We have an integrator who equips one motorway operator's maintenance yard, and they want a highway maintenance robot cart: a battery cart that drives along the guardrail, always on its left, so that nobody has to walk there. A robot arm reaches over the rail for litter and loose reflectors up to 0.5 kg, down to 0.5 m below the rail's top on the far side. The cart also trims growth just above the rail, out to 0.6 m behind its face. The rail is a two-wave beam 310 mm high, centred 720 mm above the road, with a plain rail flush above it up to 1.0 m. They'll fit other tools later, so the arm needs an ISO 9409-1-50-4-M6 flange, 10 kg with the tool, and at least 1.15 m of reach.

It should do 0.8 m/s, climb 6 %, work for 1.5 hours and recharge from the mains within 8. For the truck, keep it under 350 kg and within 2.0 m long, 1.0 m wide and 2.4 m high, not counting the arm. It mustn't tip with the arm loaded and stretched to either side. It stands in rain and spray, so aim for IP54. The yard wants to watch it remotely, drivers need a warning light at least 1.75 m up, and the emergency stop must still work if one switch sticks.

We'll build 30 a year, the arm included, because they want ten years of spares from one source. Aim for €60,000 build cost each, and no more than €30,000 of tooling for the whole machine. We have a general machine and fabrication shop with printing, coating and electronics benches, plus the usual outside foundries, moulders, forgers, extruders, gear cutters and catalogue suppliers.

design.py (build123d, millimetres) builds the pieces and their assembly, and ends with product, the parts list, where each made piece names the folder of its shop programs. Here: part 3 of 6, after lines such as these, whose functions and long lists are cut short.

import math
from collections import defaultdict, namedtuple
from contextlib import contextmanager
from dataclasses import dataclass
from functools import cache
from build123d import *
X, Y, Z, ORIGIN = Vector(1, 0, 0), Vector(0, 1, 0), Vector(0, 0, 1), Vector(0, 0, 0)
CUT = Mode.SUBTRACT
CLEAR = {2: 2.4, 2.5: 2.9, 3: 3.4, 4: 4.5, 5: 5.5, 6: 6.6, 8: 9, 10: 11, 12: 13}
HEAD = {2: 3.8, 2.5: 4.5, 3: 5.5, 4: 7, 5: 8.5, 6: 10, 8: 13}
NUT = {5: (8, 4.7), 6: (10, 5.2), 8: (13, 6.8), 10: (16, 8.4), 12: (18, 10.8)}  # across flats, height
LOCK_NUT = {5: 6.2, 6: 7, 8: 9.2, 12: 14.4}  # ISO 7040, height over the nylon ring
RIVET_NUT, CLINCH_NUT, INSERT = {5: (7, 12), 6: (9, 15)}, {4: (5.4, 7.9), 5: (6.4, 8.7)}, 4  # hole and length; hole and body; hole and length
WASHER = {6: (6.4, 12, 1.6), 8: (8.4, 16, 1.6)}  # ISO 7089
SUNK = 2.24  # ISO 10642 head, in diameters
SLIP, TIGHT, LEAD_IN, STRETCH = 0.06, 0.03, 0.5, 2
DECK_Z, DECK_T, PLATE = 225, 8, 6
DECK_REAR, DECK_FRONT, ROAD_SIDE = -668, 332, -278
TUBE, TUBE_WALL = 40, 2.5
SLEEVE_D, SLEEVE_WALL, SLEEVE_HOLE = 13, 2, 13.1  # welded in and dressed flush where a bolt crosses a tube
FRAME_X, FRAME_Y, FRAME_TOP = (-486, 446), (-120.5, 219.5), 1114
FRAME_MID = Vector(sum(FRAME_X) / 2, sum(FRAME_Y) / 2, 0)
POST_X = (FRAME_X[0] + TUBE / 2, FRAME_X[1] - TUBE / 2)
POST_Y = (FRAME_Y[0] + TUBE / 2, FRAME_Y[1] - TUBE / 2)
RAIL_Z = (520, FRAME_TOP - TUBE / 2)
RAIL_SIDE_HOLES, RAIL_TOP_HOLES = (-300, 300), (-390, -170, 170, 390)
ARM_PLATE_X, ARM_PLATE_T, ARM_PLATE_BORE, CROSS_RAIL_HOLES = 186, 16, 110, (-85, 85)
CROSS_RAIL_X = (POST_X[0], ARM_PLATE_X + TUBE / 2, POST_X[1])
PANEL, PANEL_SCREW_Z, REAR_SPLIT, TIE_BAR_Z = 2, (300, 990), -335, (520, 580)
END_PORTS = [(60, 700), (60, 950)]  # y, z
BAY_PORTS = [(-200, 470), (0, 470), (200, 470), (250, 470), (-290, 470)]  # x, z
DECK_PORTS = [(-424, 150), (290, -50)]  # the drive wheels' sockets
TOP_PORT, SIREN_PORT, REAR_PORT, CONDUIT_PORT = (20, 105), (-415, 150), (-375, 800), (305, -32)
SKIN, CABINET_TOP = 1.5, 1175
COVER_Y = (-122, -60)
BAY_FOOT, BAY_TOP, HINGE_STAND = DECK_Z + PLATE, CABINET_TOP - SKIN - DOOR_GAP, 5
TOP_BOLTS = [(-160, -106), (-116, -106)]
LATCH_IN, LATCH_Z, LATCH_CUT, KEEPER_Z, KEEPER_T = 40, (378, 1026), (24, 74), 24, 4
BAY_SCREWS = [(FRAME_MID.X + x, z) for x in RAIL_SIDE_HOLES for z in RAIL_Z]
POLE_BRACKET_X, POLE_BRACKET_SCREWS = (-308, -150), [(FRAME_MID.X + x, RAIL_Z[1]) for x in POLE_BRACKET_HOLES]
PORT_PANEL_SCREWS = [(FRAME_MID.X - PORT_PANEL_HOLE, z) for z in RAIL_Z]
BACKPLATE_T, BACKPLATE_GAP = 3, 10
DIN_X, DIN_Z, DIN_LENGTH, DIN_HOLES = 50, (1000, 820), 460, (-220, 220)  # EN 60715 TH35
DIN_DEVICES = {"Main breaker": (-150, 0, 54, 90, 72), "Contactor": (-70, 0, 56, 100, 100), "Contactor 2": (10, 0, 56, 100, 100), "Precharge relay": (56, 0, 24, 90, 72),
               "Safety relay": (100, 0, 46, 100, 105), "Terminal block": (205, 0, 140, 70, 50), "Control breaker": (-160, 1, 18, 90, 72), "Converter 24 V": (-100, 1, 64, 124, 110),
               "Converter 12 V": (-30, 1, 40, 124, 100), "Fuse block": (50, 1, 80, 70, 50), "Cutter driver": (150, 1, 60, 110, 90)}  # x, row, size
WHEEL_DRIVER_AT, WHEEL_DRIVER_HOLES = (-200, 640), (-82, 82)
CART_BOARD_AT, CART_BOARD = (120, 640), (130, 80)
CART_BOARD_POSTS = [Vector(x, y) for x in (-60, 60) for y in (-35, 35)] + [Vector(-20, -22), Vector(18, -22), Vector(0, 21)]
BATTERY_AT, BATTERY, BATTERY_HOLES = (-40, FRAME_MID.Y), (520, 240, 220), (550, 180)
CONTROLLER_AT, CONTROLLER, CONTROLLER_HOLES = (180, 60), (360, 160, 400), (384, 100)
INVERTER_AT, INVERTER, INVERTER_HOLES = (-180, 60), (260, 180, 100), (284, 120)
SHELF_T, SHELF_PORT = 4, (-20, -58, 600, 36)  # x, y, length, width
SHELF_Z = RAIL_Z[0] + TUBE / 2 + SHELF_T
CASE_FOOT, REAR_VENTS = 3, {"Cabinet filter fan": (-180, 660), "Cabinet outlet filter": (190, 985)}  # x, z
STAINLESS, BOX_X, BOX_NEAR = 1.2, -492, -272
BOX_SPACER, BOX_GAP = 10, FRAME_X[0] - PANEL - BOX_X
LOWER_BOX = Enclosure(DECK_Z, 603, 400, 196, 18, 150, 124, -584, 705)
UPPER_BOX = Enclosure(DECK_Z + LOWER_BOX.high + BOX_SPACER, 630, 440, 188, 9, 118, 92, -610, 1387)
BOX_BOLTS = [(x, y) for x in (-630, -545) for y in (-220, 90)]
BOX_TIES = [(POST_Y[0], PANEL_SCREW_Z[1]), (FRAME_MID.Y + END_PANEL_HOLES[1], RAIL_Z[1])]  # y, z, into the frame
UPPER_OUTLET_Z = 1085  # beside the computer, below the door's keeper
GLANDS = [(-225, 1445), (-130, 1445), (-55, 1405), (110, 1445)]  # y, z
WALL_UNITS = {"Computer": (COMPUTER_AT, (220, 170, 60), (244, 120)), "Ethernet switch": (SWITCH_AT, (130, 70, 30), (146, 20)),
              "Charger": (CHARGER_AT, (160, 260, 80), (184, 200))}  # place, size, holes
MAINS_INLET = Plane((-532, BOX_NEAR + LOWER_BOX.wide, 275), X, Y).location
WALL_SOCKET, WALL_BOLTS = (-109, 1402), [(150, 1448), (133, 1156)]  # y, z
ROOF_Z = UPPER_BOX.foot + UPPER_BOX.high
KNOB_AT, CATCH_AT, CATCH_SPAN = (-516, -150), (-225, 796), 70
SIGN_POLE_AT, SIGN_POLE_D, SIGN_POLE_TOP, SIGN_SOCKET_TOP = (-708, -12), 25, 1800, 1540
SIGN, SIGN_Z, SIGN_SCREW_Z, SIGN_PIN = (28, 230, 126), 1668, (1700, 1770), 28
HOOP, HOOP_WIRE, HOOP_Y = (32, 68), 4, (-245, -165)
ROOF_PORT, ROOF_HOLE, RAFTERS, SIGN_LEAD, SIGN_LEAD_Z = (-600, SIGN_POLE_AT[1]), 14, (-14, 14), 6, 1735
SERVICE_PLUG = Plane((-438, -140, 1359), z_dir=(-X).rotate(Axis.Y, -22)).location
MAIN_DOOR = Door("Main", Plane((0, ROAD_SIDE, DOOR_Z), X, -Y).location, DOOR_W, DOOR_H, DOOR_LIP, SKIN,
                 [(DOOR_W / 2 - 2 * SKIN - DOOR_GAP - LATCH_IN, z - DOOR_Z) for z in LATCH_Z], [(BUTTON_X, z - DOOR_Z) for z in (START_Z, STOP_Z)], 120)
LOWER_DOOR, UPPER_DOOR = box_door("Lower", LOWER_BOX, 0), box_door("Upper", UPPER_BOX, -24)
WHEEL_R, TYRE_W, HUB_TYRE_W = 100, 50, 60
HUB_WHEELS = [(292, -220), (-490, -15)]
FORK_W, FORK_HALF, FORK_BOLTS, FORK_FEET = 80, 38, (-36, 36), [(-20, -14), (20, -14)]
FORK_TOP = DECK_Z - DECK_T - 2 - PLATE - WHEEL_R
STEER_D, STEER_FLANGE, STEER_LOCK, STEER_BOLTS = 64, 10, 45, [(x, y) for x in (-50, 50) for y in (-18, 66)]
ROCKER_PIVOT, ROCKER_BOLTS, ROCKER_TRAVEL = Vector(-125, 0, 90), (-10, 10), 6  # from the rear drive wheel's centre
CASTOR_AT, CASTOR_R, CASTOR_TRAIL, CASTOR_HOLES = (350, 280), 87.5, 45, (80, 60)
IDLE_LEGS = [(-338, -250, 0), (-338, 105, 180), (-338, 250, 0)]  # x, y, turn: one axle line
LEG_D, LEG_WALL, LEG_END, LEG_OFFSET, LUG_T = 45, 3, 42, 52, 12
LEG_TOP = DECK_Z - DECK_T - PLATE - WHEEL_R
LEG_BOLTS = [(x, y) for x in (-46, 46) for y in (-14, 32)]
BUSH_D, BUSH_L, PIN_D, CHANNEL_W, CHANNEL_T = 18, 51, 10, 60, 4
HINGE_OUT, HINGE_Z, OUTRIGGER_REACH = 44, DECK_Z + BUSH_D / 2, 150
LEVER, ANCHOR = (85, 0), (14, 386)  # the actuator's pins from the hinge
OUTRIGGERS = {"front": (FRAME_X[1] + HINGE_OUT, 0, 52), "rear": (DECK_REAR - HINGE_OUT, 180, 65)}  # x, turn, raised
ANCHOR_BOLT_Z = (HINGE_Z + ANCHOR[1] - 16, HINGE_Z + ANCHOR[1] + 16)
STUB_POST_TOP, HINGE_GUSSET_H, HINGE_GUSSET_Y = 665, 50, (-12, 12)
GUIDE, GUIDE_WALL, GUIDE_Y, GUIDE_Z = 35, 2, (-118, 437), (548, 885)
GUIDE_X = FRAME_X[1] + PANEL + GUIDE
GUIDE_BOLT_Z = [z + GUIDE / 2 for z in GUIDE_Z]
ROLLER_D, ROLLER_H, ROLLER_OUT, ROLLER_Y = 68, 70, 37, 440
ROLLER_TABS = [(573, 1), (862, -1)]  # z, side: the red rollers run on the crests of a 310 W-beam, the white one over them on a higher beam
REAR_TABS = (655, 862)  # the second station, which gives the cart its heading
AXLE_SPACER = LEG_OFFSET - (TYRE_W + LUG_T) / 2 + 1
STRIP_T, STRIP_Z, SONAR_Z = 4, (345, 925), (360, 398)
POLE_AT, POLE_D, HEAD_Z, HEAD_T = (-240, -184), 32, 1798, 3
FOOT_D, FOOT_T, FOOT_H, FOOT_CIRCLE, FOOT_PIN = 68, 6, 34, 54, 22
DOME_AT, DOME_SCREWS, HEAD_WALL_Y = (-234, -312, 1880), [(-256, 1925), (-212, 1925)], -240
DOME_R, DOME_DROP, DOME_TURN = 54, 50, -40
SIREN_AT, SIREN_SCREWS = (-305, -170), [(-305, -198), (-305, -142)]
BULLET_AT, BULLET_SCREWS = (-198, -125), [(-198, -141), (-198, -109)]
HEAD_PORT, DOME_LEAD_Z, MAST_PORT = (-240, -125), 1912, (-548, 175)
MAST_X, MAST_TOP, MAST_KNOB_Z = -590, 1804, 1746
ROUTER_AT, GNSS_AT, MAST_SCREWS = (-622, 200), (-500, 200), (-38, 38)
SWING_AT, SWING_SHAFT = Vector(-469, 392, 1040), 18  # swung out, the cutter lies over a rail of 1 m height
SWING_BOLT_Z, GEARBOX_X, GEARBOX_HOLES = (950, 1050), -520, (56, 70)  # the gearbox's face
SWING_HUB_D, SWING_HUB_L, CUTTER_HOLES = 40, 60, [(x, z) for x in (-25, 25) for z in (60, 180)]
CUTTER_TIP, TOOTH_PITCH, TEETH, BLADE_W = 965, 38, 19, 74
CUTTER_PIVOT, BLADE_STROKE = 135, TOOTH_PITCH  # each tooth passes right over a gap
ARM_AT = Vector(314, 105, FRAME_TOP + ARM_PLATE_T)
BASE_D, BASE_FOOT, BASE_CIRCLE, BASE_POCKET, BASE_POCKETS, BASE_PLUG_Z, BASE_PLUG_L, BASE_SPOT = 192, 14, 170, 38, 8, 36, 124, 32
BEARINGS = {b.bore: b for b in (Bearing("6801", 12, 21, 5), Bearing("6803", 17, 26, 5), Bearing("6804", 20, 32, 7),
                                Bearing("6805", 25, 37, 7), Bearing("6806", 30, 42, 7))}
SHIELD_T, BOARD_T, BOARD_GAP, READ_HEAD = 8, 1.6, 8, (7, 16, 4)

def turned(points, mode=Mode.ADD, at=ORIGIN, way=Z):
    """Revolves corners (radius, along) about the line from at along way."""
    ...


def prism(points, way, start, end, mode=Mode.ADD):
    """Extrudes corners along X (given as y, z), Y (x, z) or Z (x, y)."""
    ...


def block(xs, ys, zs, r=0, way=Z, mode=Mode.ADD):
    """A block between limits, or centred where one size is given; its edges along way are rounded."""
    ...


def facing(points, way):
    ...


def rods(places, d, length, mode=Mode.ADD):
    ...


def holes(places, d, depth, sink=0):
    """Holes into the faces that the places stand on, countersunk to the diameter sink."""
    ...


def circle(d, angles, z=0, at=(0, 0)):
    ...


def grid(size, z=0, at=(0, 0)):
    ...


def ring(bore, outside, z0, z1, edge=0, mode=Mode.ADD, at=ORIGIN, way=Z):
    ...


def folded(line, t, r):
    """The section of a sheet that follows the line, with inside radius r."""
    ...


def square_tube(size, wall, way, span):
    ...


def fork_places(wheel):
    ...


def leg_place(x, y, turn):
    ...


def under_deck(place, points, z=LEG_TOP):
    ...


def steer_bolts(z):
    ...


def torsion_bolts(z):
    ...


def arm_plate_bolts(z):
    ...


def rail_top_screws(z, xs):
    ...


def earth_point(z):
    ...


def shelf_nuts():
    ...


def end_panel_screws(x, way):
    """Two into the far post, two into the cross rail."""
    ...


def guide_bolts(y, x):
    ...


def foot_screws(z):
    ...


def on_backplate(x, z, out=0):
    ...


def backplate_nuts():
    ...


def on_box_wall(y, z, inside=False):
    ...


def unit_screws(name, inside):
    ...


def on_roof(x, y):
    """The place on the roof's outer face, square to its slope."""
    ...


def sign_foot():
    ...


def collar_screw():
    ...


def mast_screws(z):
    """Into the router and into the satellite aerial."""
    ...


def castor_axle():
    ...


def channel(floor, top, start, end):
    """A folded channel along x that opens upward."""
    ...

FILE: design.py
def make_outrigger_arm():
    floor, top, end = WHEEL_R + LEG_TOP - HINGE_Z, 16, OUTRIGGER_REACH + 62
    with BuildPart() as arm:
        channel(floor, top, -16, end)
        prism([(-16, floor), (end, floor), (end, top, 16), (-16, top, 16)], Y, -CHANNEL_W, CHANNEL_W, Mode.INTERSECT)
        holes(facing([(x, CHANNEL_W / 2, z) for x, z in ((0, 0), LEVER)], Y), PIN_D + 0.2, CHANNEL_W)
    return arm.part


def make_actuator_bracket():
    with BuildPart() as bracket:
        block(60, CHANNEL_W + 8, (0, PLATE), 3)
        holes(facing([(z - HINGE_Z - ANCHOR[1], 0, 0) for z in ANCHOR_BOLT_Z], -Z), CLEAR[8], PLATE)
    return bracket.part


def make_bracket_cheek():
    pin = HINGE_OUT + ANCHOR[0]
    with BuildPart() as cheek:
        prism([(-28, PLATE), (28, PLATE), (18, pin + 14, 14), (-18, pin + 14, 14)], Y, -CHANNEL_T / 2, CHANNEL_T / 2)
        holes(facing([(0, CHANNEL_T / 2, pin)], Y), PIN_D + 0.2, CHANNEL_T)
    return cheek.part


def make_clevis_pin():
    r, groove = PIN_D / 2, CHANNEL_W + 0.4
    with BuildPart() as pin:  # groove to DIN 6799 size 8
        turned([(0, 3), (8, 3, -LEAD_IN), (8, 0), (r, 0), (r, -groove), (4, -groove), (4, -groove - 1.05), (r, -groove - 1.05), (r, -groove - 4.5, -1), (0, -groove - 4.5)])
    return pin.part


def make_e_clip():
    with BuildPart() as clip:
        ring(8, 16, 0, 1)
        block((0, 9), 6.6, (0, 1), mode=CUT)
    return clip.part


def pin_eye():
    half = CHANNEL_W / 2 - CHANNEL_T - 0.4
    ring(0, 20, -half, half, LEAD_IN, way=Y)
    ring(0, PIN_D + 0.1, -half, half, mode=CUT, way=Y)


def make_actuator_case():
    with BuildPart() as case:
        turned([(0, 0), (9, 0), (9, 16), (22, 22), (22, 262, 4), (10.1, 262), (10.1, 110), (0, 110)])
        pin_eye()
    return case.part


def make_actuator_rod():
    with BuildPart() as rod:
        turned([(0, 0), (8, 0), (8, 14), (10, 16), (10, 190), (0, 190)])
        pin_eye()
    return rod.part


# ---------------------------------------------------------------- rail guide and hedge cutter

def make_guide_tube():
    with BuildPart() as tube:
        square_tube(GUIDE, GUIDE_WALL, Y, GUIDE_Y)
        holes(facing([(GUIDE / 2, y, 0) for y in POST_Y], X), SLEEVE_HOLE, GUIDE)
    return tube.part


def make_rear_guide_arm():
    with BuildPart() as arm:
        square_tube(GUIDE, GUIDE_WALL, Y, (FRAME_Y[1], GUIDE_Y[1]))
    return arm.part


def make_tube_plug(size, wall):
    """Closes a square tube that ends at z = 0"""
    with BuildPart() as plug:
        bore = size - 2 * wall
        block(size, size, (0, 3), 2 * wall)
        block(bore - 3, bore - 3, (-12, 0), wall)
        for z in (-11, -7, -3):  # the ribs are 1 larger when free, and fold back in the tube
            block(bore + TIGHT, bore + TIGHT, (z, z + 1.5), wall)
        block(bore - 7, bore - 7, (-12, 0), 1, mode=CUT)
    return plug.part


def make_guide_strip():
    with BuildPart() as strip:
        block((0, STRIP_T), GUIDE, STRIP_Z, 3, X)
        holes(facing(guide_bolts(0, 0), -X), CLEAR[8], STRIP_T)
        holes(facing([(0, 0, z) for z in SONAR_Z], -X), CLEAR[5], STRIP_T)
    return strip.part


def make_roller_tab():
    with BuildPart() as tab:
        prism([(0, -62), (ROLLER_OUT + 16, -16, 14), (ROLLER_OUT + 16, 16, 14), (ROLLER_OUT - 10, 16, 14), (0, -10)], Z, 0, PLATE)
        holes(facing([X * ROLLER_OUT], -Z), 12.5, PLATE)
    return tab.part


def make_roller():
    r, h = ROLLER_D / 2, ROLLER_H
    with BuildPart() as roller:
        grooves = [corner for z in (0.3 * h + 3, 0.7 * h + 3) for corner in ((r, z - 1.5), (r - 1.5, z), (r, z + 1.5))]
        turned([(10.05, 3.1), (r, 3.1, 5), *grooves, (r, h + 2.9, 5), (10.05, h + 2.9)])
    return roller.part


def make_roller_sleeve():
    h = ROLLER_H
    with BuildPart() as sleeve:
        turned([(6.1, 0), (13, 0), (13, 3), (10, 3), (10, h + 3), (13, h + 3), (13, h + 6), (6.1, h + 6)])
    return sleeve.part


def make_handle():
    low, high = GUIDE_BOLT_Z
    with BuildPart() as handle:
        with BuildLine(Plane.XZ) as path:
            FilletPolyline((0, 0), (22, 0), (22, high - low), (0, high - low), radius=12)
        with BuildSketch(Plane.YZ):
            Circle(8)
        sweep(path=path.line)
        holes(facing([ORIGIN, Z * (high - low)], -X), 8, 11)
    return handle.part


def make_sonar():
    with BuildPart() as sonar:
        block((-30, 0), 36, (SONAR_Z[0] - 13, SONAR_Z[1] + 13), 3, Y)
        holes(facing([(0, 0, z) for z in SONAR_Z], X), 5, 9)
        block((-30, 0), (18, 50), (SONAR_Z[0], SONAR_Z[1]), 3, Y)
        rods(facing([(0, 34, sum(SONAR_Z) / 2)], X), 22, 4)
    return sonar.part


def gearbox_screws(x):
    """About the swing's axis."""
    return [(x, p.X, p.Y) for p in grid(GEARBOX_HOLES)]


def make_swing_plate():
    """An angle that holds the gearbox out from the rear post"""
    t, wall, at = PLATE, FRAME_Y[1] + PLATE / 2, Vector(GEARBOX_X, SWING_AT.Y, SWING_AT.Z)
    with BuildPart() as plate:
        prism(folded([(POST_X[0] + TUBE / 2, wall), (at.X + t / 2, wall), (at.X + t / 2, at.Y + 42)], t, 8), Z, SWING_BOLT_Z[0] - 16, at.Z + 50)
        holes(facing([(POST_X[0], FRAME_Y[1], z) for z in SWING_BOLT_Z], -Y), CLEAR[8], t)
        holes(facing([at + p for p in gearbox_screws(0)], -X), CLEAR[6], t)
        holes(facing([at], -X), SWING_SHAFT + 6, t)
    return plate.part


def make_swing_gearbox():
    with BuildPart() as gearbox:
        block((-64, 0), (-62, 40), 100, 8, X)
        ring(0, 60, -170, -50, 3, at=Vector(-32, -30))
        holes(facing([ORIGIN], X), SWING_SHAFT + 0.1, 50)
        holes(facing(gearbox_screws(0), X), 6, 13)
    return gearbox.part

def make_swing_shaft():
    with BuildPart() as shaft:
        ring(0, SWING_SHAFT - 0.02, GEARBOX_X - SWING_AT.X - 49.9, SWING_HUB_L / 2, LEAD_IN, way=X)
        holes(facing([Z * SWING_SHAFT], Z), 6.1, 2 * SWING_SHAFT)
    return shaft.part


def make_swing_hub():
    with BuildPart() as hub:
        ring(SWING_SHAFT + 0.1, SWING_HUB_D, -SWING_HUB_L / 2, SWING_HUB_L / 2, 1)
        holes(facing([X * SWING_HUB_D], X), 6.1, 2 * SWING_HUB_D)
    return hub.part


def make_swing_arm():
    with BuildPart() as arm:
        block(76, (0, PLATE), (40, 196), 8, Y)
        holes(facing([(x, 0, z) for x, z in CUTTER_HOLES], -Y), CLEAR[6], PLATE)
    return arm.part


def make_cutter_head():
    """Gear case and motor with the riveted guide bar."""
    with BuildPart() as head:
        block(76, (0, 34), (36, 220), 24, Y)
        ring(0, 62, 34, 110, 4, at=Z * 100, way=Y)
        block(20, (4, 8), (200, CUTTER_TIP), 3, Y)
        block(20, (12.2, 15), (200, CUTTER_TIP), 3, Y)
        rods(facing([(0, 2.5, z) for z in blade_rivets()], Y), 7, 13.5)
        holes(facing([(x, 0, z) for x, z in CUTTER_HOLES], -Y), 6, 13)
    return head.part


def blade_rivets():
    return range(280, CUTTER_TIP - 20, 3 * TOOTH_PITCH)


def make_cutter_blade(stroke):
    """Bought with its teeth bevelled and hardened, and driven by the crank in the head"""
    first, back = CUTTER_TIP - TEETH * TOOTH_PITCH + stroke / 2, 15
    edge = [(x, first + k * TOOTH_PITCH + z) for k in range(TEETH) for x, z in ((back, 0), (BLADE_W / 2, 5), (BLADE_W / 2, 9), (back, 14))]
    edge = [(back, 241)] + edge
    with BuildPart() as blade:
        prism(edge + [(-x, z) for x, z in edge[::-1]], Y, 0, 2)
        with BuildSketch(Plane.XZ):
            with Locations(*[(0, z) for z in blade_rivets()]):
                SlotOverall(7.2 + stroke, 7.1, rotation=90)
        extrude(amount=-2, mode=CUT)
    return blade.part


# ---------------------------------------------------------------- standard parts

def hexagon(flats, z0, z1, mode=Mode.ADD):
    prism([(p.X, p.Y) for p in circle(flats / math.cos(math.pi / 6), range(0, 360, 60))], Z, z0, z1, mode)


def make_screw(standard, m, length):
    r = m / 2
    shank = [(0, -length), (r, -length, -m / 10)]
    head, top = {"ISO4762": lambda: ([(r, 0), (HEAD[m] / 2, 0), (HEAD[m] / 2, m, -m / 12)], m),
                 "ISO7380": lambda: ([(r, 0), (0.95 * m, 0), (0.95 * m, 0.1 * m), (0.7 * m, 0.4 * m), (0.4 * m, 0.55 * m)], 0.55 * m),
                 "ISO10642": lambda: ([(r, r - SUNK * r), (SUNK * r, 0)], 0),
                 "ISO4017": lambda: ([(r, 0)], 0),
                 "ISO4026": lambda: ([(r, 0)], 0)}[standard]()
    with BuildPart() as screw:
        turned(shank + head + [(0, top)])
        if standard == "ISO4017":
            hexagon(NUT[m][0], 0, 0.64 * m)
        else:
            hexagon({"ISO4762": 0.75, "ISO4026": 0.5}.get(standard, 0.6) * m, top - 0.4 * m, top, CUT)
    return screw.part


def make_nut(m, flats=None, high=None):
    flats, high = NUT.get(m, (flats, high))
    with BuildPart() as nut:
        hexagon(flats, 0, high)
        if m in LOCK_NUT:
            turned([(0, high), (0.47 * flats, high), (0.4 * flats, LOCK_NUT[m]), (0, LOCK_NUT[m])])
        holes(facing([ORIGIN], -Z), m, 2 * high)
    return nut.part


def make_rivet_nut(m):
    """Its thin head and the bulge behind the wall are left off"""
    hole, length = RIVET_NUT[m]
    with BuildPart() as nut:
        ring(m, hole + TIGHT, -length, 0)
    return nut.part


def make_clinch_nut(m):
    hole, body = CLINCH_NUT[m]
    with BuildPart() as nut:
        turned([(m / 2, -0.9), (hole / 2, -0.9), (hole / 2, 0), (body / 2, 0), (body / 2, 2), (m / 2, 2)])
    return nut.part


def make_insert():
    with BuildPart() as insert:
        ring(3, INSERT, -INSERT, 0)
    return insert.part


def make_earth_lug():
    with BuildPart() as lug:
        block(10, (-10, 5), (0, 1), 4)
        ring(0, 6, -20, -8, at=Z * 3, way=Y)
        holes(facing([ORIGIN], -Z), CLEAR[5], 1)
    return lug.part


def make_pillar(m, length, stud=0):
    """A hexagon spacer, tapped at the top, with a stud or a second thread below."""
    with BuildPart() as pillar:
        hexagon({2.5: 4.5, 3: 5, 4: 7}[m], 0, length)
        holes(facing([Z * length], Z), m, min(length - 2, 10))
        if stud:
            ring(0, m, -stud, 0)
        else:
            holes(facing([ORIGIN], -Z), m, 10)
    return pillar.part


def make_base_plug():
    with BuildPart() as plug:
        turned([(0, -14), (10, -14), (10, 0), (15, 0), (15, 22), (17, 22), (17, 48, 2), (14, 48), (13, 92), (8, 100), (7, BASE_PLUG_L), (0, BASE_PLUG_L)])
    return plug.part


def make_service_plug():
    with BuildPart() as plug:
        turned([(0, 0), (6, 0), (11, 12), (11, 30), (13, 30), (13, 48, 2), (0, 48)])
    return plug.part


def make_tool_socket():
    with BuildPart() as socket_:
        turned([(0, -8), (4, -8), (4, 0), (5.5, 0), (5.5, 3), (4, 3), (4, 9), (0, 9)])
    return socket_.part


# ---------------------------------------------------------------- putting it together

PLACES, BODIES = defaultdict(list), defaultdict(list, cart=[])
JOINS, JOINTS, STOPS, LOOPS, COUPLES, MOTORS, CABLES, WHEELS = [], [], [], [], [], [], [], []
BENCHES = [[]]  # the order of assembly, then the groups that are being built aside
SCREW_NAMES = {"ISO4762": "Cap screw", "ISO7380": "Button screw", "ISO10642": "Sunk screw", "ISO4017": "Bolt", "ISO4026": "Set screw"}


def xyz(v):
    return [round(c, 5) for c in Vector(v)]


def point(place, *p):
    return (place * Pos(*p)).position


def heading(place, way=Z):
    return point(place, way) - place.position


def copy(piece, place, body="cart"):
    PLACES[piece].append(place)
    BODIES[body].append(name := f"{piece}-{len(PLACES[piece])}")
    return name


def step(names, way=Z, travel=60, **how):
    """way is the side that the copies come from, or their moves from their place outward."""
    if not how and any("put" in s for s in BENCHES[-1]):
        how = {"path": [xyz(move) for move in way]} if isinstance(way, list) else {"from": xyz(way), "travel": travel}
    BENCHES[-1].append({"put": list(names), **how})


def fit(piece, place=Location(), way=Z, travel=60, body="cart", **joins):
    """One copy in a step of its own, with its joins: weld=[...], glue=[...] and so on."""
    name = copy(piece, place, body)
    step([name], way, travel)
    JOINS.extend([name, other, kind] for kind, others in joins.items() for other in others)
    return name


def fasten(piece, places, body="cart", travel=15):
    """Copies that each come in along their own axis."""
    names, ways = [copy(piece, place, body) for place in places], defaultdict(list)
    for name, place in zip(names, places):
        ways[tuple(xyz(heading(place)))].append(name)
    for way, together in ways.items():
        step(together, way, travel)
    return names


def screws(standard, m, length, places, body="cart", nuts_at=0, nuts_from=None):
    """Lock nuts follow their screws, or are held in place first if they come from the side; screws without a nut get a locking and sealing compound."""
    nuts = [p * Pos(0, 0, -nuts_at) * Rot(180, 0, 0) for p in places if nuts_at]
    if nuts_from:
        step([copy(f"Nut M{m}", place, body) for place in nuts], nuts_from)
    fasten(f"{SCREW_NAMES[standard]} M{m}x{length}", places, body, length + 2)
    if not nuts_from:
        fasten(f"Nut M{m}", nuts, body, length - nuts_at + 1)


def within(frame, places):
    return [frame * place for place in places]


@contextmanager
def group(name, way=Z, travel=100):
    BENCHES.append([])
    yield
    steps = BENCHES.pop()
    BENCHES[-1].append({"group": name, "steps": steps})
    step(["@" + name], way, travel)


def joint(name, on, moves, at, axis, span=None, kind="hinge", **more):
    JOINTS.append({"name": name, "type": kind, "on": on, "moves": moves, "at": xyz(at), "axis": xyz(axis), **({"range": list(span)} if span else {}), **more})


def motor(name, by, rated, peak, speed, brake=True):
    MOTORS.append({"joint": name, "by": by, "rated": rated, "peak": peak, "speed": speed, "brake": brake})


def sleeves(piece, tube, mouths, out):
    for mouth in mouths:
        fit(piece, Plane(mouth, z_dir=-out).location, out, 42, weld=[tube])


def set_nuts(piece, places, into, join, body="cart"):
    JOINS.extend([nut, into, join] for nut in fasten(piece, places, body, 20))


def build_frame():
    """MIG welded and powder coated as one; then the rivet nuts are set."""
    deck = fit("Deck", Pos(0, 0, DECK_Z))
    posts, long_rails, cross_rails = {}, [], []
    for (i, j), piece in {(0, 0): "Rear post", (0, 1): "Rear post", (1, 0): "Front post", (1, 1): "Front post"}.items():
        posts[i, j] = fit(piece, Pos(POST_X[i], POST_Y[j], DECK_Z) * Rot(0, 0, 180 * (1 - i)), weld=[deck])
    for k in (0, 1):
        fit("Long sill", Pos(FRAME_MID.X, POST_Y[k], DECK_Z + TUBE / 2), weld=[deck, posts[0, k], posts[1, k]])
        fit("Cross sill", Pos(POST_X[k], FRAME_MID.Y, DECK_Z + TUBE / 2), weld=[deck, posts[k, 0], posts[k, 1]])
    fit("Steering pad", Pos(*HUB_WHEELS[0], DECK_Z), weld=[deck])
    for z in RAIL_Z:
        rails = [fit("Long rail", Pos(FRAME_MID.X, POST_Y[j], z) * Rot(0, 0, 180 * j), Y * (2 * j - 1), weld=[posts[0, j], posts[1, j]]) for j in (0, 1)]
        long_rails.append(rails)
    for x, ends in zip(CROSS_RAIL_X, ([posts[0, 0], posts[0, 1]], rails, [posts[1, 0], posts[1, 1]])):
        cross_rails.append(rail := fit("Cross rail", Pos(x, FRAME_MID.Y, RAIL_Z[1]) * Rot(0, 0, 180 * (x > 0)), weld=ends))
        sleeves("Frame sleeve", rail, [p for p in arm_plate_bolts(FRAME_TOP) if p.X == x], Z)
    for j, heights in enumerate((GUIDE_BOLT_Z, (*GUIDE_BOLT_Z, *ANCHOR_BOLT_Z))):
        sleeves("Frame sleeve", posts[1, j], [(FRAME_X[1], POST_Y[j], z) for z in heights], X)
    sleeves("Frame sleeve", posts[0, 1], [(POST_X[0], FRAME_Y[1], z) for z in SWING_BOLT_Z], Y)
    stub = fit("Stub post", Pos(DECK_REAR + TUBE / 2, POST_Y[1], DECK_Z), weld=[deck])
    for (x, turn, _), post in zip(OUTRIGGERS.values(), (posts[1, 1], stub)):
        gussets = [fit("Hinge gusset", Pos(x, POST_Y[1] + y, DECK_Z) * Rot(0, 0, turn) * Pos(-HINGE_OUT, 0, 0), weld=[deck, post]) for y in HINGE_GUSSET_Y]
        fit("Hinge bush", Plane((x, POST_Y[1] - BUSH_L / 2, HINGE_Z), X, Y).location, weld=[deck, *gussets])
    for z in REAR_TABS:
        arm = fit("Rear guide arm", place := Pos(POST_X[0], 0, z + PLATE / 2), Y, weld=[posts[0, 1]])
        fit("Rear roller tab", Pos(POST_X[0] + GUIDE / 2, ROLLER_Y, z), X, weld=[arm])
        fit("Guide plug", place * Plane(Y * GUIDE_Y[1], X, Y).location, Y, 20, press=[arm])
    sleeves("Frame sleeve", stub, [(DECK_REAR, POST_Y[1], z) for z in ANCHOR_BOLT_Z], -X)
    mast = fit("Aerial mast", Pos(MAST_X, POST_Y[1], DECK_Z), weld=[deck])
    fit("Mast cap", Pos(MAST_X, POST_Y[1], MAST_TOP), weld=[mast])
    fit("Tie bar", Pos(0, FRAME_Y[1], 0), Y, weld=[stub, mast, posts[0, 1]])
    fit("Post plug", Pos(DECK_REAR + TUBE / 2, POST_Y[1], STUB_POST_TOP), press=[stub])
    for z, rails, on_top in zip(RAIL_Z, long_rails, (RAIL_TOP_HOLES[::3], RAIL_TOP_HOLES[::2])):
        for j, (rail, more) in enumerate(zip(rails, (POLE_BRACKET_SCREWS, PORT_PANEL_SCREWS))):
            set_nuts("Rivet nut M6", facing([(x, FRAME_Y[j], z) for x, at in BAY_SCREWS + more if at == z], Y * (2 * j - 1)), rail, "crimp")
            set_nuts("Rivet nut M5", rail_top_screws(z + TUBE / 2, on_top)[j::2], rail, "crimp")
    set_nuts("Rivet nut M5", [earth_point(SHELF_Z - SHELF_T)], long_rails[0][1], "crimp")
    set_nuts("Rivet nut M5", knob := facing([(MAST_X - TUBE / 2, POST_Y[1], MAST_KNOB_Z)], -X), mast, "crimp")
    fasten("Mast knob", knob)
    fit("Floor plate", Pos(0, 0, DECK_Z), glue=[deck])
    set_nuts("Rivet nut M5", facing([(FRAME_X[0], *BOX_TIES[0])], -X), posts[0, 0], "crimp")
    for i, out in enumerate((-X, X)):
        set_nuts("Rivet nut M5", end_panel_screws(FRAME_X[i], out)[:2], posts[i, 1], "crimp")
        set_nuts("Rivet nut M5", end_panel_screws(FRAME_X[i], out)[2:], cross_rails[-i], "crimp")


def weld_leg(place, to, body="cart"):
    down = -heading(place)
    tube = fit("Leg tube", place * Pos(0, 0, LEG_END), down, body=body, weld=[to])
    fit("Axle lug", place, down, body=body, weld=[tube])


def mount_idle_wheel(name, place, body="cart"):
    side, wheel = heading(place, Y), place * Pos(0, LEG_OFFSET, 0)
    screws("ISO4017", 12, 100, within(place, facing([Y * -LUG_T / 2], -Y)), body)
    fit("Axle spacer", place * Plane(Y * LUG_T / 2, X, Y).location, side, 100, body)
    parts = [copy("Wheel sleeve", wheel, body), copy("Idle hub", wheel, name), copy("Idle tyre", wheel, name)]
    step(parts, side, 80)
    fasten("Nut M12", within(wheel, facing([Y * (TYRE_W / 2 - 1)], Y)), body, 25)
    joint(name, body, name, wheel.position, Y)
    return parts[-1]


def build_wheels():
    for k, leg in enumerate(IDLE_LEGS, 1):
        place = leg_place(*leg)
        with group(f"leg {k}", -Z):
            weld_leg(place, fit("Leg plate", place * Pos(0, 0, LEG_TOP)))
        screws("ISO7380", 8, 14, facing(under_deck(place, LEG_BOLTS), -Z))
        WHEELS.append([f"idle wheel {k}", mount_idle_wheel(f"idle wheel {k}", place)])
    top = Pos(*CASTOR_AT, DECK_Z - DECK_T)
    parts = [copy("Castor plate", top), copy("Castor fork", top, "castor"), copy("Castor wheel", top * Pos(castor_axle()), "castor wheel")]
    step(parts, -Z)
    screws("ISO7380", 8, 14, within(top, facing(grid(CASTOR_HOLES, -PLATE), -Z)))
    joint("castor", "cart", "castor", point(top, 0, 0, -20), Z)
    joint("castor wheel", "castor", "castor wheel", point(top, castor_axle()), Y)
    WHEELS.append(["castor wheel", parts[2]])


def mount_hub_wheel(name, place, on, way):
    parts = [copy("Hub stator", place, on), copy("Hub rotor", place, name), copy("Hub tyre", place, name)]
    step(parts, way, 160)
    seats = within(place, [p for s in (-1, 1) for p in facing([(0, s * (FORK_HALF + PLATE), z) for z in FORK_BOLTS], Y * s)])
    fasten("Washer M8", seats, on)
    screws("ISO4017", 8, 16, [seat * Pos(0, 0, WASHER[8][2]) for seat in seats], on)
    joint(name, on, name, place.position, Y)
    motor(name, parts[:2], 25, 45, 570)
    WHEELS.append([name, parts[2]])


def build_rear_drive():
    """As drawn the rubber element is wound up 20 degrees, and presses the wheel on the road with 400 N; it gives 13 mm either way"""
    wheel = Pos(*HUB_WHEELS[1], WHEEL_R)
    pivot = wheel * Pos(ROCKER_PIVOT)
    with group("rear drive", -Z):
        spring = [copy("Torsion case", pivot), copy("Torsion core", pivot, "rocker")]
        step(spring)
        for s in (-1, 1):
            arm = fit("Rocker", wheel * Pos(0, s * (FORK_HALF + PLATE / 2), 0), Y * s, body="rocker")
            screws("ISO4017", 8, 20, within(pivot, facing([(x, s * (FORK_HALF + PLATE), 0) for x in ROCKER_BOLTS], Y * s)), "rocker")
    screws("ISO7380", 8, 14, facing(torsion_bolts(DECK_Z - DECK_T - PLATE), -Z))
    joint("rocker", "cart", "rocker", pivot.position, Y, (-ROCKER_TRAVEL, ROCKER_TRAVEL), holds_by=spring)
    STOPS.extend({"joint": "rocker", "at": s * ROCKER_TRAVEL, "between": [arm, "Deck-1"]} for s in (-1, 1))
    mount_hub_wheel("rear drive wheel", wheel, "rocker", X)


def build_steering():
    """The front drive wheel steers about the idle wheels' axle line, on a radius of 0.9 m at full lock"""
    seat, forks = Pos(*HUB_WHEELS[0], BAY_FOOT + SKIN), fork_places(HUB_WHEELS[0])
    drive = [copy("Steering case", seat), copy("Steering output", seat, "steering")]
    step(drive, [Z * 25, Y * -160])
    step([copy("Cap screw M8x25", place) for place in facing(steer_bolts(BAY_FOOT + SKIN + STEER_FLANGE), Z)], [Z * 100, Y * -160])
    for piece, place in zip(("Fork plate", "Inner fork plate"), forks):
        fit(piece, place, -Z, body="steering")
        screws("ISO7380", 8, 20, facing(under_deck(place, FORK_FEET, FORK_TOP), -Z), "steering")
    joint("steering", "cart", "steering", point(seat, 0, 0, 15), Z, (-STEER_LOCK, STEER_LOCK))
    motor("steering", drive, 30, 60, 45)
    mount_hub_wheel("front drive wheel", forks[0], "steering", -X)


def grommet(piece, at, out, sheet):
    fit(piece, Plane(at, X if out.Z else out.cross(Z), -out).location, out, 12, snap=[sheet])


def bulkhead(piece, place, grip):
    fit(piece, place, heading(place), 30)
    fasten("Button nut", [place * Pos(0, 0, -grip) * Rot(180, 0, 0)], travel=22)


def washered_bolts(places, grip):
    fasten("Washer M6", places)
    screws("ISO4017", 6, 12, [place * Pos(0, 0, WASHER[6][2]) for place in places], nuts_at=WASHER[6][2] + grip)


def build_power():
    for port in DECK_PORTS:
        bulkhead("Wheel socket", *facing([(*port, DECK_Z - DECK_T)], -Z), DECK_T)
    fit("Battery", Pos(*BATTERY_AT, DECK_Z), [Z * (TUBE + 5), Y * 340])
    screws("ISO7380", 8, 12, facing(grid(BATTERY_HOLES, DECK_Z + CASE_FOOT, BATTERY_AT), Z))
    with group("shelf", [Z * 4, Y * 360]):
        shelf = fit("Shelf", place := Pos(0, 0, SHELF_Z - SHELF_T))
        set_nuts("Clinch nut M5", within(place, shelf_nuts()), shelf, "press")
    screws("ISO7380", 5, 16, rail_top_screws(SHELF_Z, RAIL_TOP_HOLES[::3]))
    fit("Earth lug", earth_point(SHELF_Z))
    screws("ISO7380", 5, 16, [earth_point(SHELF_Z + 1)])
    grommet("Conduit grommet", (*CONDUIT_PORT, ARM_AT.Z), Z, fit("Arm plate", Pos(0, 0, FRAME_TOP)))
    screws("ISO4017", 8, 70, facing(arm_plate_bolts(ARM_AT.Z), Z), nuts_at=ARM_PLATE_T + TUBE)
    panel = fit("Top panel", Pos(0, 0, FRAME_TOP))  # the seams of the cabinet's fixed panels, cover and bay get a bead of sealant
    screws("ISO7380", 5, 14, rail_top_screws(FRAME_TOP + PANEL, RAIL_TOP_HOLES[::2]))
    for piece, port in (("Arm cable grommet", TOP_PORT), ("Siren cable grommet", SIREN_PORT)):
        grommet(piece, (*port, FRAME_TOP + PANEL), Z, panel)
    for x, out in zip(FRAME_X, (-X, X)):
        face, rear = x + out.X * PANEL, out.X < 0
        panel = fit("End panel", Pos(min(x, face), 0, 0), out, 20)
        screws("ISO7380", 5, 14, end_panel_screws(face, out)[:4 - rear])  # the rear panel's fourth screw comes with the upper box
        for port, piece in zip(END_PORTS, ("Panel grommet",) * 2 if rear else ("Front lead grommet", "Blind grommet")):
            grommet(piece, (face, *port), out, panel)
            if rear:
                fit("Port gasket", Plane((face, *port), z_dir=out).location, out, 12, glue=[panel])
    panel = fit("Port panel", Pos(0, FRAME_Y[1], 0), Y)
    screws("ISO7380", 6, 14, facing([(x, FRAME_Y[1] + PANEL, z) for x, z in PORT_PANEL_SCREWS], Y))
    grommet("Rear lead grommet", (REAR_PORT[0], FRAME_Y[1] + PANEL, REAR_PORT[1]), Y, panel)


def hang_door(door, box, latch_wall=None):
    # Keepers and pin halves are really welded to the bare box in a jig; the finished door is lowered onto the pins while open, shut and latched
    at, body, out, side = door.place, f"{door.name.lower()} door", heading(door.place), heading(door.place, X)
    hinges = [at * Pos(-door.wide / 2 - HINGE_STAND, s * (door.high / 2 - 110), -door.lip) for s in (-1, 1)]
    size, turns = "main" if door is MAIN_DOOR else "box", {}
    with group(body, out, 70):
        leaf = fit(f"{door.name} door", at, body=body)
        for place in hinges:
            fit("Hinge socket half", place, -side, 15, body, weld=[leaf])  # with 309L filler on the steel door and bay
        fit(f"{door.name} gasket", at * Pos(0, 0, -door.t), -out, 30, body, glue=[leaf])
        for k, (x, y) in enumerate(door.latches, 1):
            name, place = f"{body} latch {k}", at * Pos(x, y, 0)
            parts = [copy(f"Latch {size}", place, body), copy(f"Latch tongue {size}", place, name)]
            step(parts, out, 40)
            JOINS.append([parts[0], leaf, "snap"])
            joint(name, body, name, place.position, out, (0, 90), holds_by=parts)
            keeper, turns[name] = fit("Keeper", at * Pos(x + LATCH_IN, y, 0), side, weld=[latch_wall or box]), 90
        for piece, p in zip(("Start button", "Stop button"), door.buttons):
            fit(piece, at * Pos(*p, 0), out, 50, body)
            fasten("Button nut", [at * Pos(*p, -door.t) * Rot(180, 0, 0)], body, 45)
    pins = [fit(f"Hinge pin half {size}", place, [Z * -22, side * -8, out * 120], weld=[box]) for place in hinges]
    joint(body, "cart", body, hinges[0].position, -Z, (0, door.swing), after=turns, holds_by=[parts[1], keeper])
    STOPS.append({"joint": body, "at": door.swing, "between": [leaf, pins[0]]})


def build_cabinet():
    with group("cover", [Z * 4, Y * -80]):
        cover = fit("Cover")
        fit("Cover back", way=Y, weld=[cover])
        washered_bolts(facing([(*p, CABINET_TOP) for p in TOP_BOLTS], Z), SKIN)
    bay = fit("Bay", way=-Y)
    build_steering()
    fit("Pole bracket", way=-Y, travel=170)
    screws("ISO7380", 6, 20, facing([(x, COVER_Y[0] - SKIN - PLATE, z) for x, z in POLE_BRACKET_SCREWS], -Y))
    fit("Pole foot", Pos(*POLE_AT, BAY_TOP))
    screws("ISO4762", 5, 22, facing(foot_screws(BAY_TOP + FOOT_T), Z), nuts_at=FOOT_T + SKIN + PLATE)
    fasten("Backplate spacer", [on_backplate(x, z, -BACKPLATE_T - BACKPLATE_GAP) for x, z in BAY_SCREWS], travel=170)
    with group("switchgear", -Y, 200):
        plate = fit("Backplate", on_backplate(0, 0))
        set_nuts("Clinch nut M4", within(on_backplate(0, 0), backplate_nuts()), plate, "press")
        for row, z in enumerate(DIN_Z):
            rail = fit("DIN rail", on_backplate(DIN_X, z), -Y)
            screws("ISO7380", 4, 8, [on_backplate(DIN_X + x, z, 1) for x in DIN_HOLES])
            for piece, (x, its_row, *_) in DIN_DEVICES.items():
                if its_row == row:
                    fit(piece.removesuffix(" 2"), on_backplate(x, z), -Y, 20, snap=[rail])
        fit("Wheel driver", on_backplate(*WHEEL_DRIVER_AT), -Y)
        screws("ISO7380", 4, 8, [on_backplate(WHEEL_DRIVER_AT[0] + x, WHEEL_DRIVER_AT[1], CASE_FOOT) for x in WHEEL_DRIVER_HOLES])
        mount_board("Cart board", on_backplate(*CART_BOARD_AT), CART_BOARD_POSTS, "cart")
    screws("ISO4762", 6, 30, [on_backplate(x, z) for x, z in BAY_SCREWS])
    for x, z in BAY_PORTS:
        grommet("Bay grommet", (x, COVER_Y[0] - SKIN, z), -Y, cover)
    hang_door(MAIN_DOOR, bay)


def mount_board(piece, place, posts, body):
    fasten("Board pillar", within(place, facing(posts, Z)), body)
    fit(piece, place * Pos(0, 0, BOARD_GAP), heading(place), body=body)
    screws("ISO4762", 2.5, 6, within(place * Pos(0, 0, BOARD_GAP + BOARD_T), facing(posts, Z)), body)


def wall_unit(piece, box):
    """Goes in and comes out through the door."""
    set_nuts("Box nut M4", unit_screws(piece, False), box, "press")
    fit(piece, on_box_wall(*WALL_UNITS[piece][0], inside=True), -X, 220)
    screws("ISO7380", 4, 6, [place * Pos(0, 0, CASE_FOOT) for place in unit_screws(piece, True)])


def fit_vent(piece, box, side, wall, z=None):
    fit(piece, Plane((box.vent_x, BOX_NEAR + box.wide * (side > 0), z or box.vent_z), X * -side, Y * side).location, [Y * 34, X * -400] if side > 0 else -Y, 50, snap=[wall])


def build_boxes():
    off_gasket = [X * -8, Y * -500]
    with group("lower box", off_gasket):
        lower = fit("Lower box")
        wall_unit("Charger", lower)
        bulkhead("Mains inlet", MAINS_INLET, STAINLESS)
    screws("ISO7380", 6, 8, facing([(*p, DECK_Z + STAINLESS) for p in BOX_BOLTS], Z))
    fasten("Box spacer", facing([(*p, UPPER_BOX.foot - BOX_SPACER) for p in BOX_BOLTS], Z))
    foot = Pos(sign_foot().position)
    with group("upper box", off_gasket):  # TIG welded
        box = fit("Upper box")
        side = fit("Vented side", Plane((0, BOX_NEAR + STAINLESS, 0), X, -Y).location, -Y, weld=[box])
        with group("roof"):
            roof = fit("Roof")
            stations = [SIGN_POLE_AT[1] + y for y in RAFTERS] + [BOX_NEAR + y for y in (4, UPPER_BOX.wide - 4)]  # the first two carry the sign
            gables = [fit("Gable", Pos(0, y - STAINLESS / 2, 0), -Z, weld=[roof]) for y in stations]
            socket_ = fit("Sign socket", foot, weld=[roof])
        JOINS.extend([gable, box, "weld"] for gable in gables)
        for port in (ROOF_PORT, KNOB_AT):
            grommet("Roof grommet", (*port, ROOF_Z - STAINLESS), -Z, box)
        fit("Knob aerial", on_roof(*KNOB_AT), heading(on_roof(*KNOB_AT)), 20, snap=[roof])
        washered_bolts([on_box_wall(*p) for p in WALL_BOLTS], STAINLESS)
        wall_unit("Computer", box)
        wall_unit("Ethernet switch", box)
        fasten("Gland", [on_box_wall(*p) for p in GLANDS])
        fasten("Wall socket", [on_box_wall(*WALL_SOCKET)])
        fasten("Gland nut", [on_box_wall(*p, inside=True) for p in GLANDS + [WALL_SOCKET]])
    screws("ISO4017", 6, 20, facing([(*p, UPPER_BOX.foot + STAINLESS) for p in BOX_BOLTS], Z), nuts_at=2 * STAINLESS + BOX_SPACER)
    for tie, way in zip(BOX_TIES, (-Y, Y)):
        fit("Tie spacer", on_box_wall(*tie), way)
        fit("Tie spacer", inside := on_box_wall(*tie, inside=True), -X)
        screws("ISO7380", 5, 20, [inside * Pos(0, 0, BOX_GAP)])
    fit("Box catch", on_box_wall(*CATCH_AT), X, 20)
    screws("ISO7380", 4, 8, [on_box_wall(CATCH_AT[0], CATCH_AT[1] + z, inside=True) for z in (0, CATCH_SPAN)])
    hang_door(LOWER_DOOR, lower)
    hang_door(UPPER_DOOR, box, side)
    fit_vent("Large filter fan", LOWER_BOX, -1, lower)
    fit_vent("Outlet filter", LOWER_BOX, 1, lower)
    fit_vent("Small filter fan", UPPER_BOX, -1, side)
    fit_vent("Small outlet filter", UPPER_BOX, -1, side, UPPER_OUTLET_Z)
    fit("Service plug", SERVICE_PLUG, -Y)
    shelf_at = Pos(*SIGN_POLE_AT, SIGN_Z)
    with group("sign"):
        pole = fit("Sign pole", foot)
        shelf = fit("Sign shelf", shelf_at, travel=150, weld=[pole])
        for y in HOOP_Y:
            fit("Sign hoop", shelf_at * Pos(-51, y, 0), weld=[shelf])
        step([copy(piece, shelf_at * Pos(0, -SIGN_POLE_D / 2, 0)) for piece in ("Sign case", "Sign face")], X)
        screws("ISO4762", 5, 35, facing([(SIGN_POLE_AT[0], SIGN_POLE_AT[1] + SIGN_POLE_D / 2, z) for z in SIGN_SCREW_Z], Y))
        fit("Stub aerial", Pos(*SIGN_POLE_AT, SIGN_POLE_TOP), glue=[pole])
    fit("Spring pin 5x30", foot * Plane((0, -15, SIGN_PIN), X, Y).location, -Y, 35, press=[socket_])


def build_masts():
    collar, top = POLE_D + 10.3, HEAD_Z + HEAD_T
    pole = fit("Camera pole", Pos(*POLE_AT, BAY_TOP), glue=["Pole foot-1"])
    with group("mast head"):
        grommet("Mast grommet", (*HEAD_PORT, top), Z, fit("Head plate", Pos(0, 0, HEAD_Z)))
        fit("Pole foot", Pos(*POLE_AT, HEAD_Z) * Rot(0, 180, 0), -Z, glue=[pole])
        screws("ISO7380", 5, 16, facing(foot_screws(top), Z), nuts_at=HEAD_T + FOOT_T)
        dome = Pos(*DOME_AT)
        eye = dome * Rot(0, 0, DOME_TURN) * Pos(0, 0, -DOME_DROP)
        parts = [copy("Dome body", dome), copy("Dome yoke", dome * Rot(0, 0, DOME_TURN), "camera yoke"), copy("Dome head", eye, "camera head")]
        step(parts, -Y)
        screws("ISO7380", 5, 10, facing([(x, HEAD_WALL_Y + HEAD_T, z) for x, z in DOME_SCREWS], Y))
        joint("camera pan", "cart", "camera yoke", dome.position, Z, (-175, 175))
        joint("camera tilt", "camera yoke", "camera head", eye.position, heading(eye, Y), (0, 90))
        motor("camera pan", parts[:2], 0.2, 0.4, 60)
        motor("camera tilt", parts[1:], 0.2, 0.4, 60)
        step([copy("Siren", Pos(*SIREN_AT, top)), copy("Beacon", Pos(SIREN_AT[0] - 60, SIREN_AT[1] - 2, top + 150))])
        fit("Bullet camera", Pos(*BULLET_AT, top))
        screws("ISO7380", 5, 10, facing([(*p, HEAD_Z) for p in SIREN_SCREWS + BULLET_SCREWS], -Z))
    screws("ISO4762", 5, 50, facing([(POLE_AT[0], POLE_AT[1] - collar / 2, z) for z in (BAY_TOP + FOOT_PIN, HEAD_Z - FOOT_PIN)], -Y), nuts_at=collar)
    screws("ISO4026", 5, 8, [place for foot in PLACES["Pole foot"] for place in within(foot, collar_screw())])
    z = MAST_TOP + PLATE
    with group("aerials"):
        grommet("Mast grommet", (*MAST_PORT, z + HEAD_T), Z, fit("Mast plate", Pos(0, 0, z)))
        router = Pos(*ROUTER_AT, z + HEAD_T)
        step([copy("Router", router), *(copy("Whip aerial", router * Pos(x, y, 122)) for x, y in ((-17, -35), (8, 35)))])
        fit("Satellite aerial", Pos(*GNSS_AT, z + HEAD_T))
        screws("ISO7380", 5, 10, facing(mast_screws(z), -Z))
    screws("ISO7380", 5, 10, facing([(MAST_X, POST_Y[1] + y, z + HEAD_T) for y in MAST_SCREWS], Z))


def clevis_pin(at, body):
    place = Plane(at + Y * CHANNEL_W / 2, X, Y).location
    fit("Clevis pin", place, Y, 70, body)
    fit("E-clip", place * Pos(0, 0, -CHANNEL_W - 1.42) * Rot(0, 0, 90), heading(place, -Y), 12, body)


def build_outrigger(end):
    x, turn, raised = OUTRIGGERS[end]
    body, hinge = f"{end} outrigger", Pos(x, POST_Y[1], HINGE_Z) * Rot(0, 0, turn)
    arm, out = hinge * Rot(0, -raised, 0), heading(hinge, X)
    leg = arm * Pos(OUTRIGGER_REACH, 0, WHEEL_R - HINGE_Z) * Rot(0, 0, turn)
    panel = PANEL * (end == "front")
    anchor, lever = point(hinge, ANCHOR[0] + panel, 0, ANCHOR[1]), point(arm, LEVER[0], 0, LEVER[1])
    wall = anchor - out * (HINGE_OUT + ANCHOR[0])
    with group(f"{end} bracket", out):
        bracket = fit("Actuator bracket", seat := Plane(wall, Z, out).location)
        for s in (-1, 1):
            fit("Bracket cheek", seat * Pos(0, s * (CHANNEL_W - CHANNEL_T) / 2, 0), out, weld=[bracket])
    screws("ISO4762", 8, 60, facing([(wall.X + out.X * PLATE, wall.Y, z) for z in ANCHOR_BOLT_Z], out), nuts_at=PLATE + TUBE + panel, nuts_from=Y)
    with group(body, heading(arm, X)):
        weld_leg(leg, fit("Outrigger arm", arm, body=body), body)
    clevis_pin(hinge.position, body)
    along = (lever - anchor).normalized()
    parts = [copy("Actuator case", Plane(anchor, Y.cross(along), along).location, f"{end} actuator"),
             copy("Actuator rod", Plane(lever, along.cross(Y), -along).location, f"{end} actuator rod")]
    step(parts, heading(arm, X), 160)
    clevis_pin(anchor, "cart")
    clevis_pin(lever, body)
    stroke = round((point(hinge, LEVER[0], 0, LEVER[1]) - anchor).length - (lever - anchor).length - 0.3, 1)
    joint(body, "cart", body, hinge.position, heading(hinge, Y))
    joint(f"{end} actuator swing", "cart", f"{end} actuator", anchor, Y)
    joint(f"{end} lift", f"{end} actuator", f"{end} actuator rod", anchor + along * 220, along, (0, stroke), "slide")
    LOOPS.append({"between": [f"{end} actuator rod", body], "at": xyz(lever), "axis": xyz(Y)})
    motor(f"{end} lift", parts, 4000, 5000, 6)
    mount_idle_wheel(f"{end} outrigger wheel", leg, body)
    return stroke

def mount_rollers(tab_x, z, side, white=False):
    """A red roller on that side of its tab; the white one stands on a spacer on the other side, on the same bolt."""
    place, length = Plane((tab_x + ROLLER_OUT, ROLLER_Y, z + PLATE * (side > 0)), X, Z * side).location, ROLLER_H + 6
    back = place * Pos(0, 0, -PLATE) * Rot(180, 0, 0)
    if white:
        fit("Axle spacer", back, X)
    for piece, at in [("Red roller", place)] + [("White roller", back * Pos(0, 0, AXLE_SPACER))] * white:
        name = f"roller {1 + len(PLACES['Red roller'] + PLACES['White roller'])}"
        step([copy(f"{piece} sleeve", at), copy(piece, at, name)], X)
        joint(name, "cart", name, point(at, 0, 0, ROLLER_H / 2), Z)
    if white:
        screws("ISO4017", 12, 200, [back * Pos(0, 0, AXLE_SPACER + length)], nuts_at=2 * length + AXLE_SPACER + PLATE)
    else:
        screws("ISO4017", 12, 100, [place * Pos(0, 0, length)], nuts_at=length + PLATE)


def build_guide():
    with group("rail guide", X):
        tubes = []
        for z in GUIDE_Z:
            tubes.append(fit("Guide tube", Pos(GUIDE_X - GUIDE / 2, 0, z - GUIDE / 2), -X))
            tubes.append(fit("Guide tube", Pos(GUIDE_X - GUIDE / 2, 0, z + GUIDE / 2), -X, weld=tubes[-1:]))
            sleeves("Guide sleeve", tubes[-1], [(GUIDE_X, y, z + GUIDE / 2) for y in POST_Y], X)
        fit("Guide strip", Pos(GUIDE_X, POST_Y[0], 0), X, weld=tubes)
        for z, _ in ROLLER_TABS:
            fit("Roller tab", Pos(GUIDE_X, ROLLER_Y, z), X, weld=[tubes[1 if z < sum(GUIDE_Z) / 2 else 2]])
        for tube, place in zip(tubes, PLACES["Guide tube"]):
            fit("Guide plug", place * Plane(Y * GUIDE_Y[1], X, Y).location, Y, 20, press=[tube])
        for z, side in ROLLER_TABS:
            mount_rollers(GUIDE_X, z, side, white=side < 0)
    for z in REAR_TABS[::-1]:
        mount_rollers(POST_X[0] + GUIDE / 2, z, -1)
    fit("Handle", Pos(GUIDE_X + STRIP_T, POST_Y[0], GUIDE_BOLT_Z[0]), X)
    screws("ISO4017", 8, 90, facing(guide_bolts(POST_Y[0], FRAME_X[1] - TUBE), -X))
    screws("ISO4017", 8, 90, facing(guide_bolts(POST_Y[1], GUIDE_X), X), nuts_at=GUIDE + PANEL + TUBE)
    fit("Obstacle sensor", Pos(GUIDE_X, POST_Y[0], 0), Y)
    screws("ISO7380", 5, 10, facing([(GUIDE_X + STRIP_T, POST_Y[0], z) for z in SONAR_Z], X))


def build_cutter():
    """Its motor points to the cart when stowed, and upward when it is swung out over the rail."""
    at, face, gearbox = Pos(SWING_AT), SWING_HUB_D / 2, Pos(GEARBOX_X, SWING_AT.Y, SWING_AT.Z)
    with group("cutter", Y):
        fit("Swing plate")
        drive = [copy("Swing gearbox", gearbox), copy("Swing shaft", at, "cutter")]
        step(drive, -X, 100)
        screws("ISO4017", 6, 16, within(gearbox, facing(gearbox_screws(PLATE), X)))
    screws("ISO4762", 8, 60, facing([(POST_X[0], FRAME_Y[1] + PLATE, z) for z in SWING_BOLT_Z], Y), nuts_at=PLATE + TUBE, nuts_from=[X * 180, Y * 100])
    arm = at * Rot(0, 0, 180) * Pos(0, face, -CUTTER_PIVOT)
    head = arm * Pos(0, PLATE, 0)
    with group("cutter bar", X, 80):
        hub = fit("Swing hub", at * Rot(0, 90, 0), body="cutter")
        fit("Swing arm", arm, -Y, body="cutter", weld=[hub])
        bar = [copy("Cutter head", head, "cutter"), copy("Moving blade", head * Pos(0, 10.1, 0), "blade"), copy("Fixed blade", head * Pos(0, 8, 0), "cutter")]
        step(bar, -Y)
        screws("ISO4017", 6, 16, within(arm, facing([(x, 0, z) for x, z in CUTTER_HOLES], -Y)), "cutter")
    screws("ISO4762", 6, 50, [at * Pos(0, 0, face)], "cutter", nuts_at=SWING_HUB_D)
    joint("cutter swing", "cart", "cutter", point(gearbox, -25, 0, 0), -X, (0, 90))
    joint("cutter stroke", "cutter", "blade", point(head, 0, 11, CUTTER_TIP / 2), -Z, (-BLADE_STROKE / 2, BLADE_STROKE / 2), "slide")  # to and fro by a crank
    motor("cutter swing", drive, 35, 60, 30)
    motor("cutter stroke", bar[:2], 300, 600, 950, brake=False)


def close_rear():
    for piece, at, bolts in (("Arm controller", CONTROLLER_AT, CONTROLLER_HOLES), ("Inverter", INVERTER_AT, INVERTER_HOLES)):
        fit(piece, Pos(*at, SHELF_Z), [Z * 5, Y * 300])
        screws("ISO7380", 5, 10, facing(grid(bolts, SHELF_Z + CASE_FOOT, at), Z))
    panel = fit("Rear panel", Pos(0, FRAME_Y[1], 0), Y)
    for piece, (x, z) in REAR_VENTS.items():
        fit(piece, Plane((x, FRAME_Y[1] + PANEL, z), -X, Y).location, Y, 50, snap=[panel])
    screws("ISO7380", 6, 14, facing([(x, FRAME_Y[1] + PANEL, z) for x, z in BAY_SCREWS], Y))


def fit_bearing(bore, place, inner, outer, way):
    name = BEARINGS[bore].name
    rings = [copy(f"Bearing {name} inner", place, inner), copy(f"Bearing {name} outer", place, outer)]
    step(rings, way, 70)
    return rings
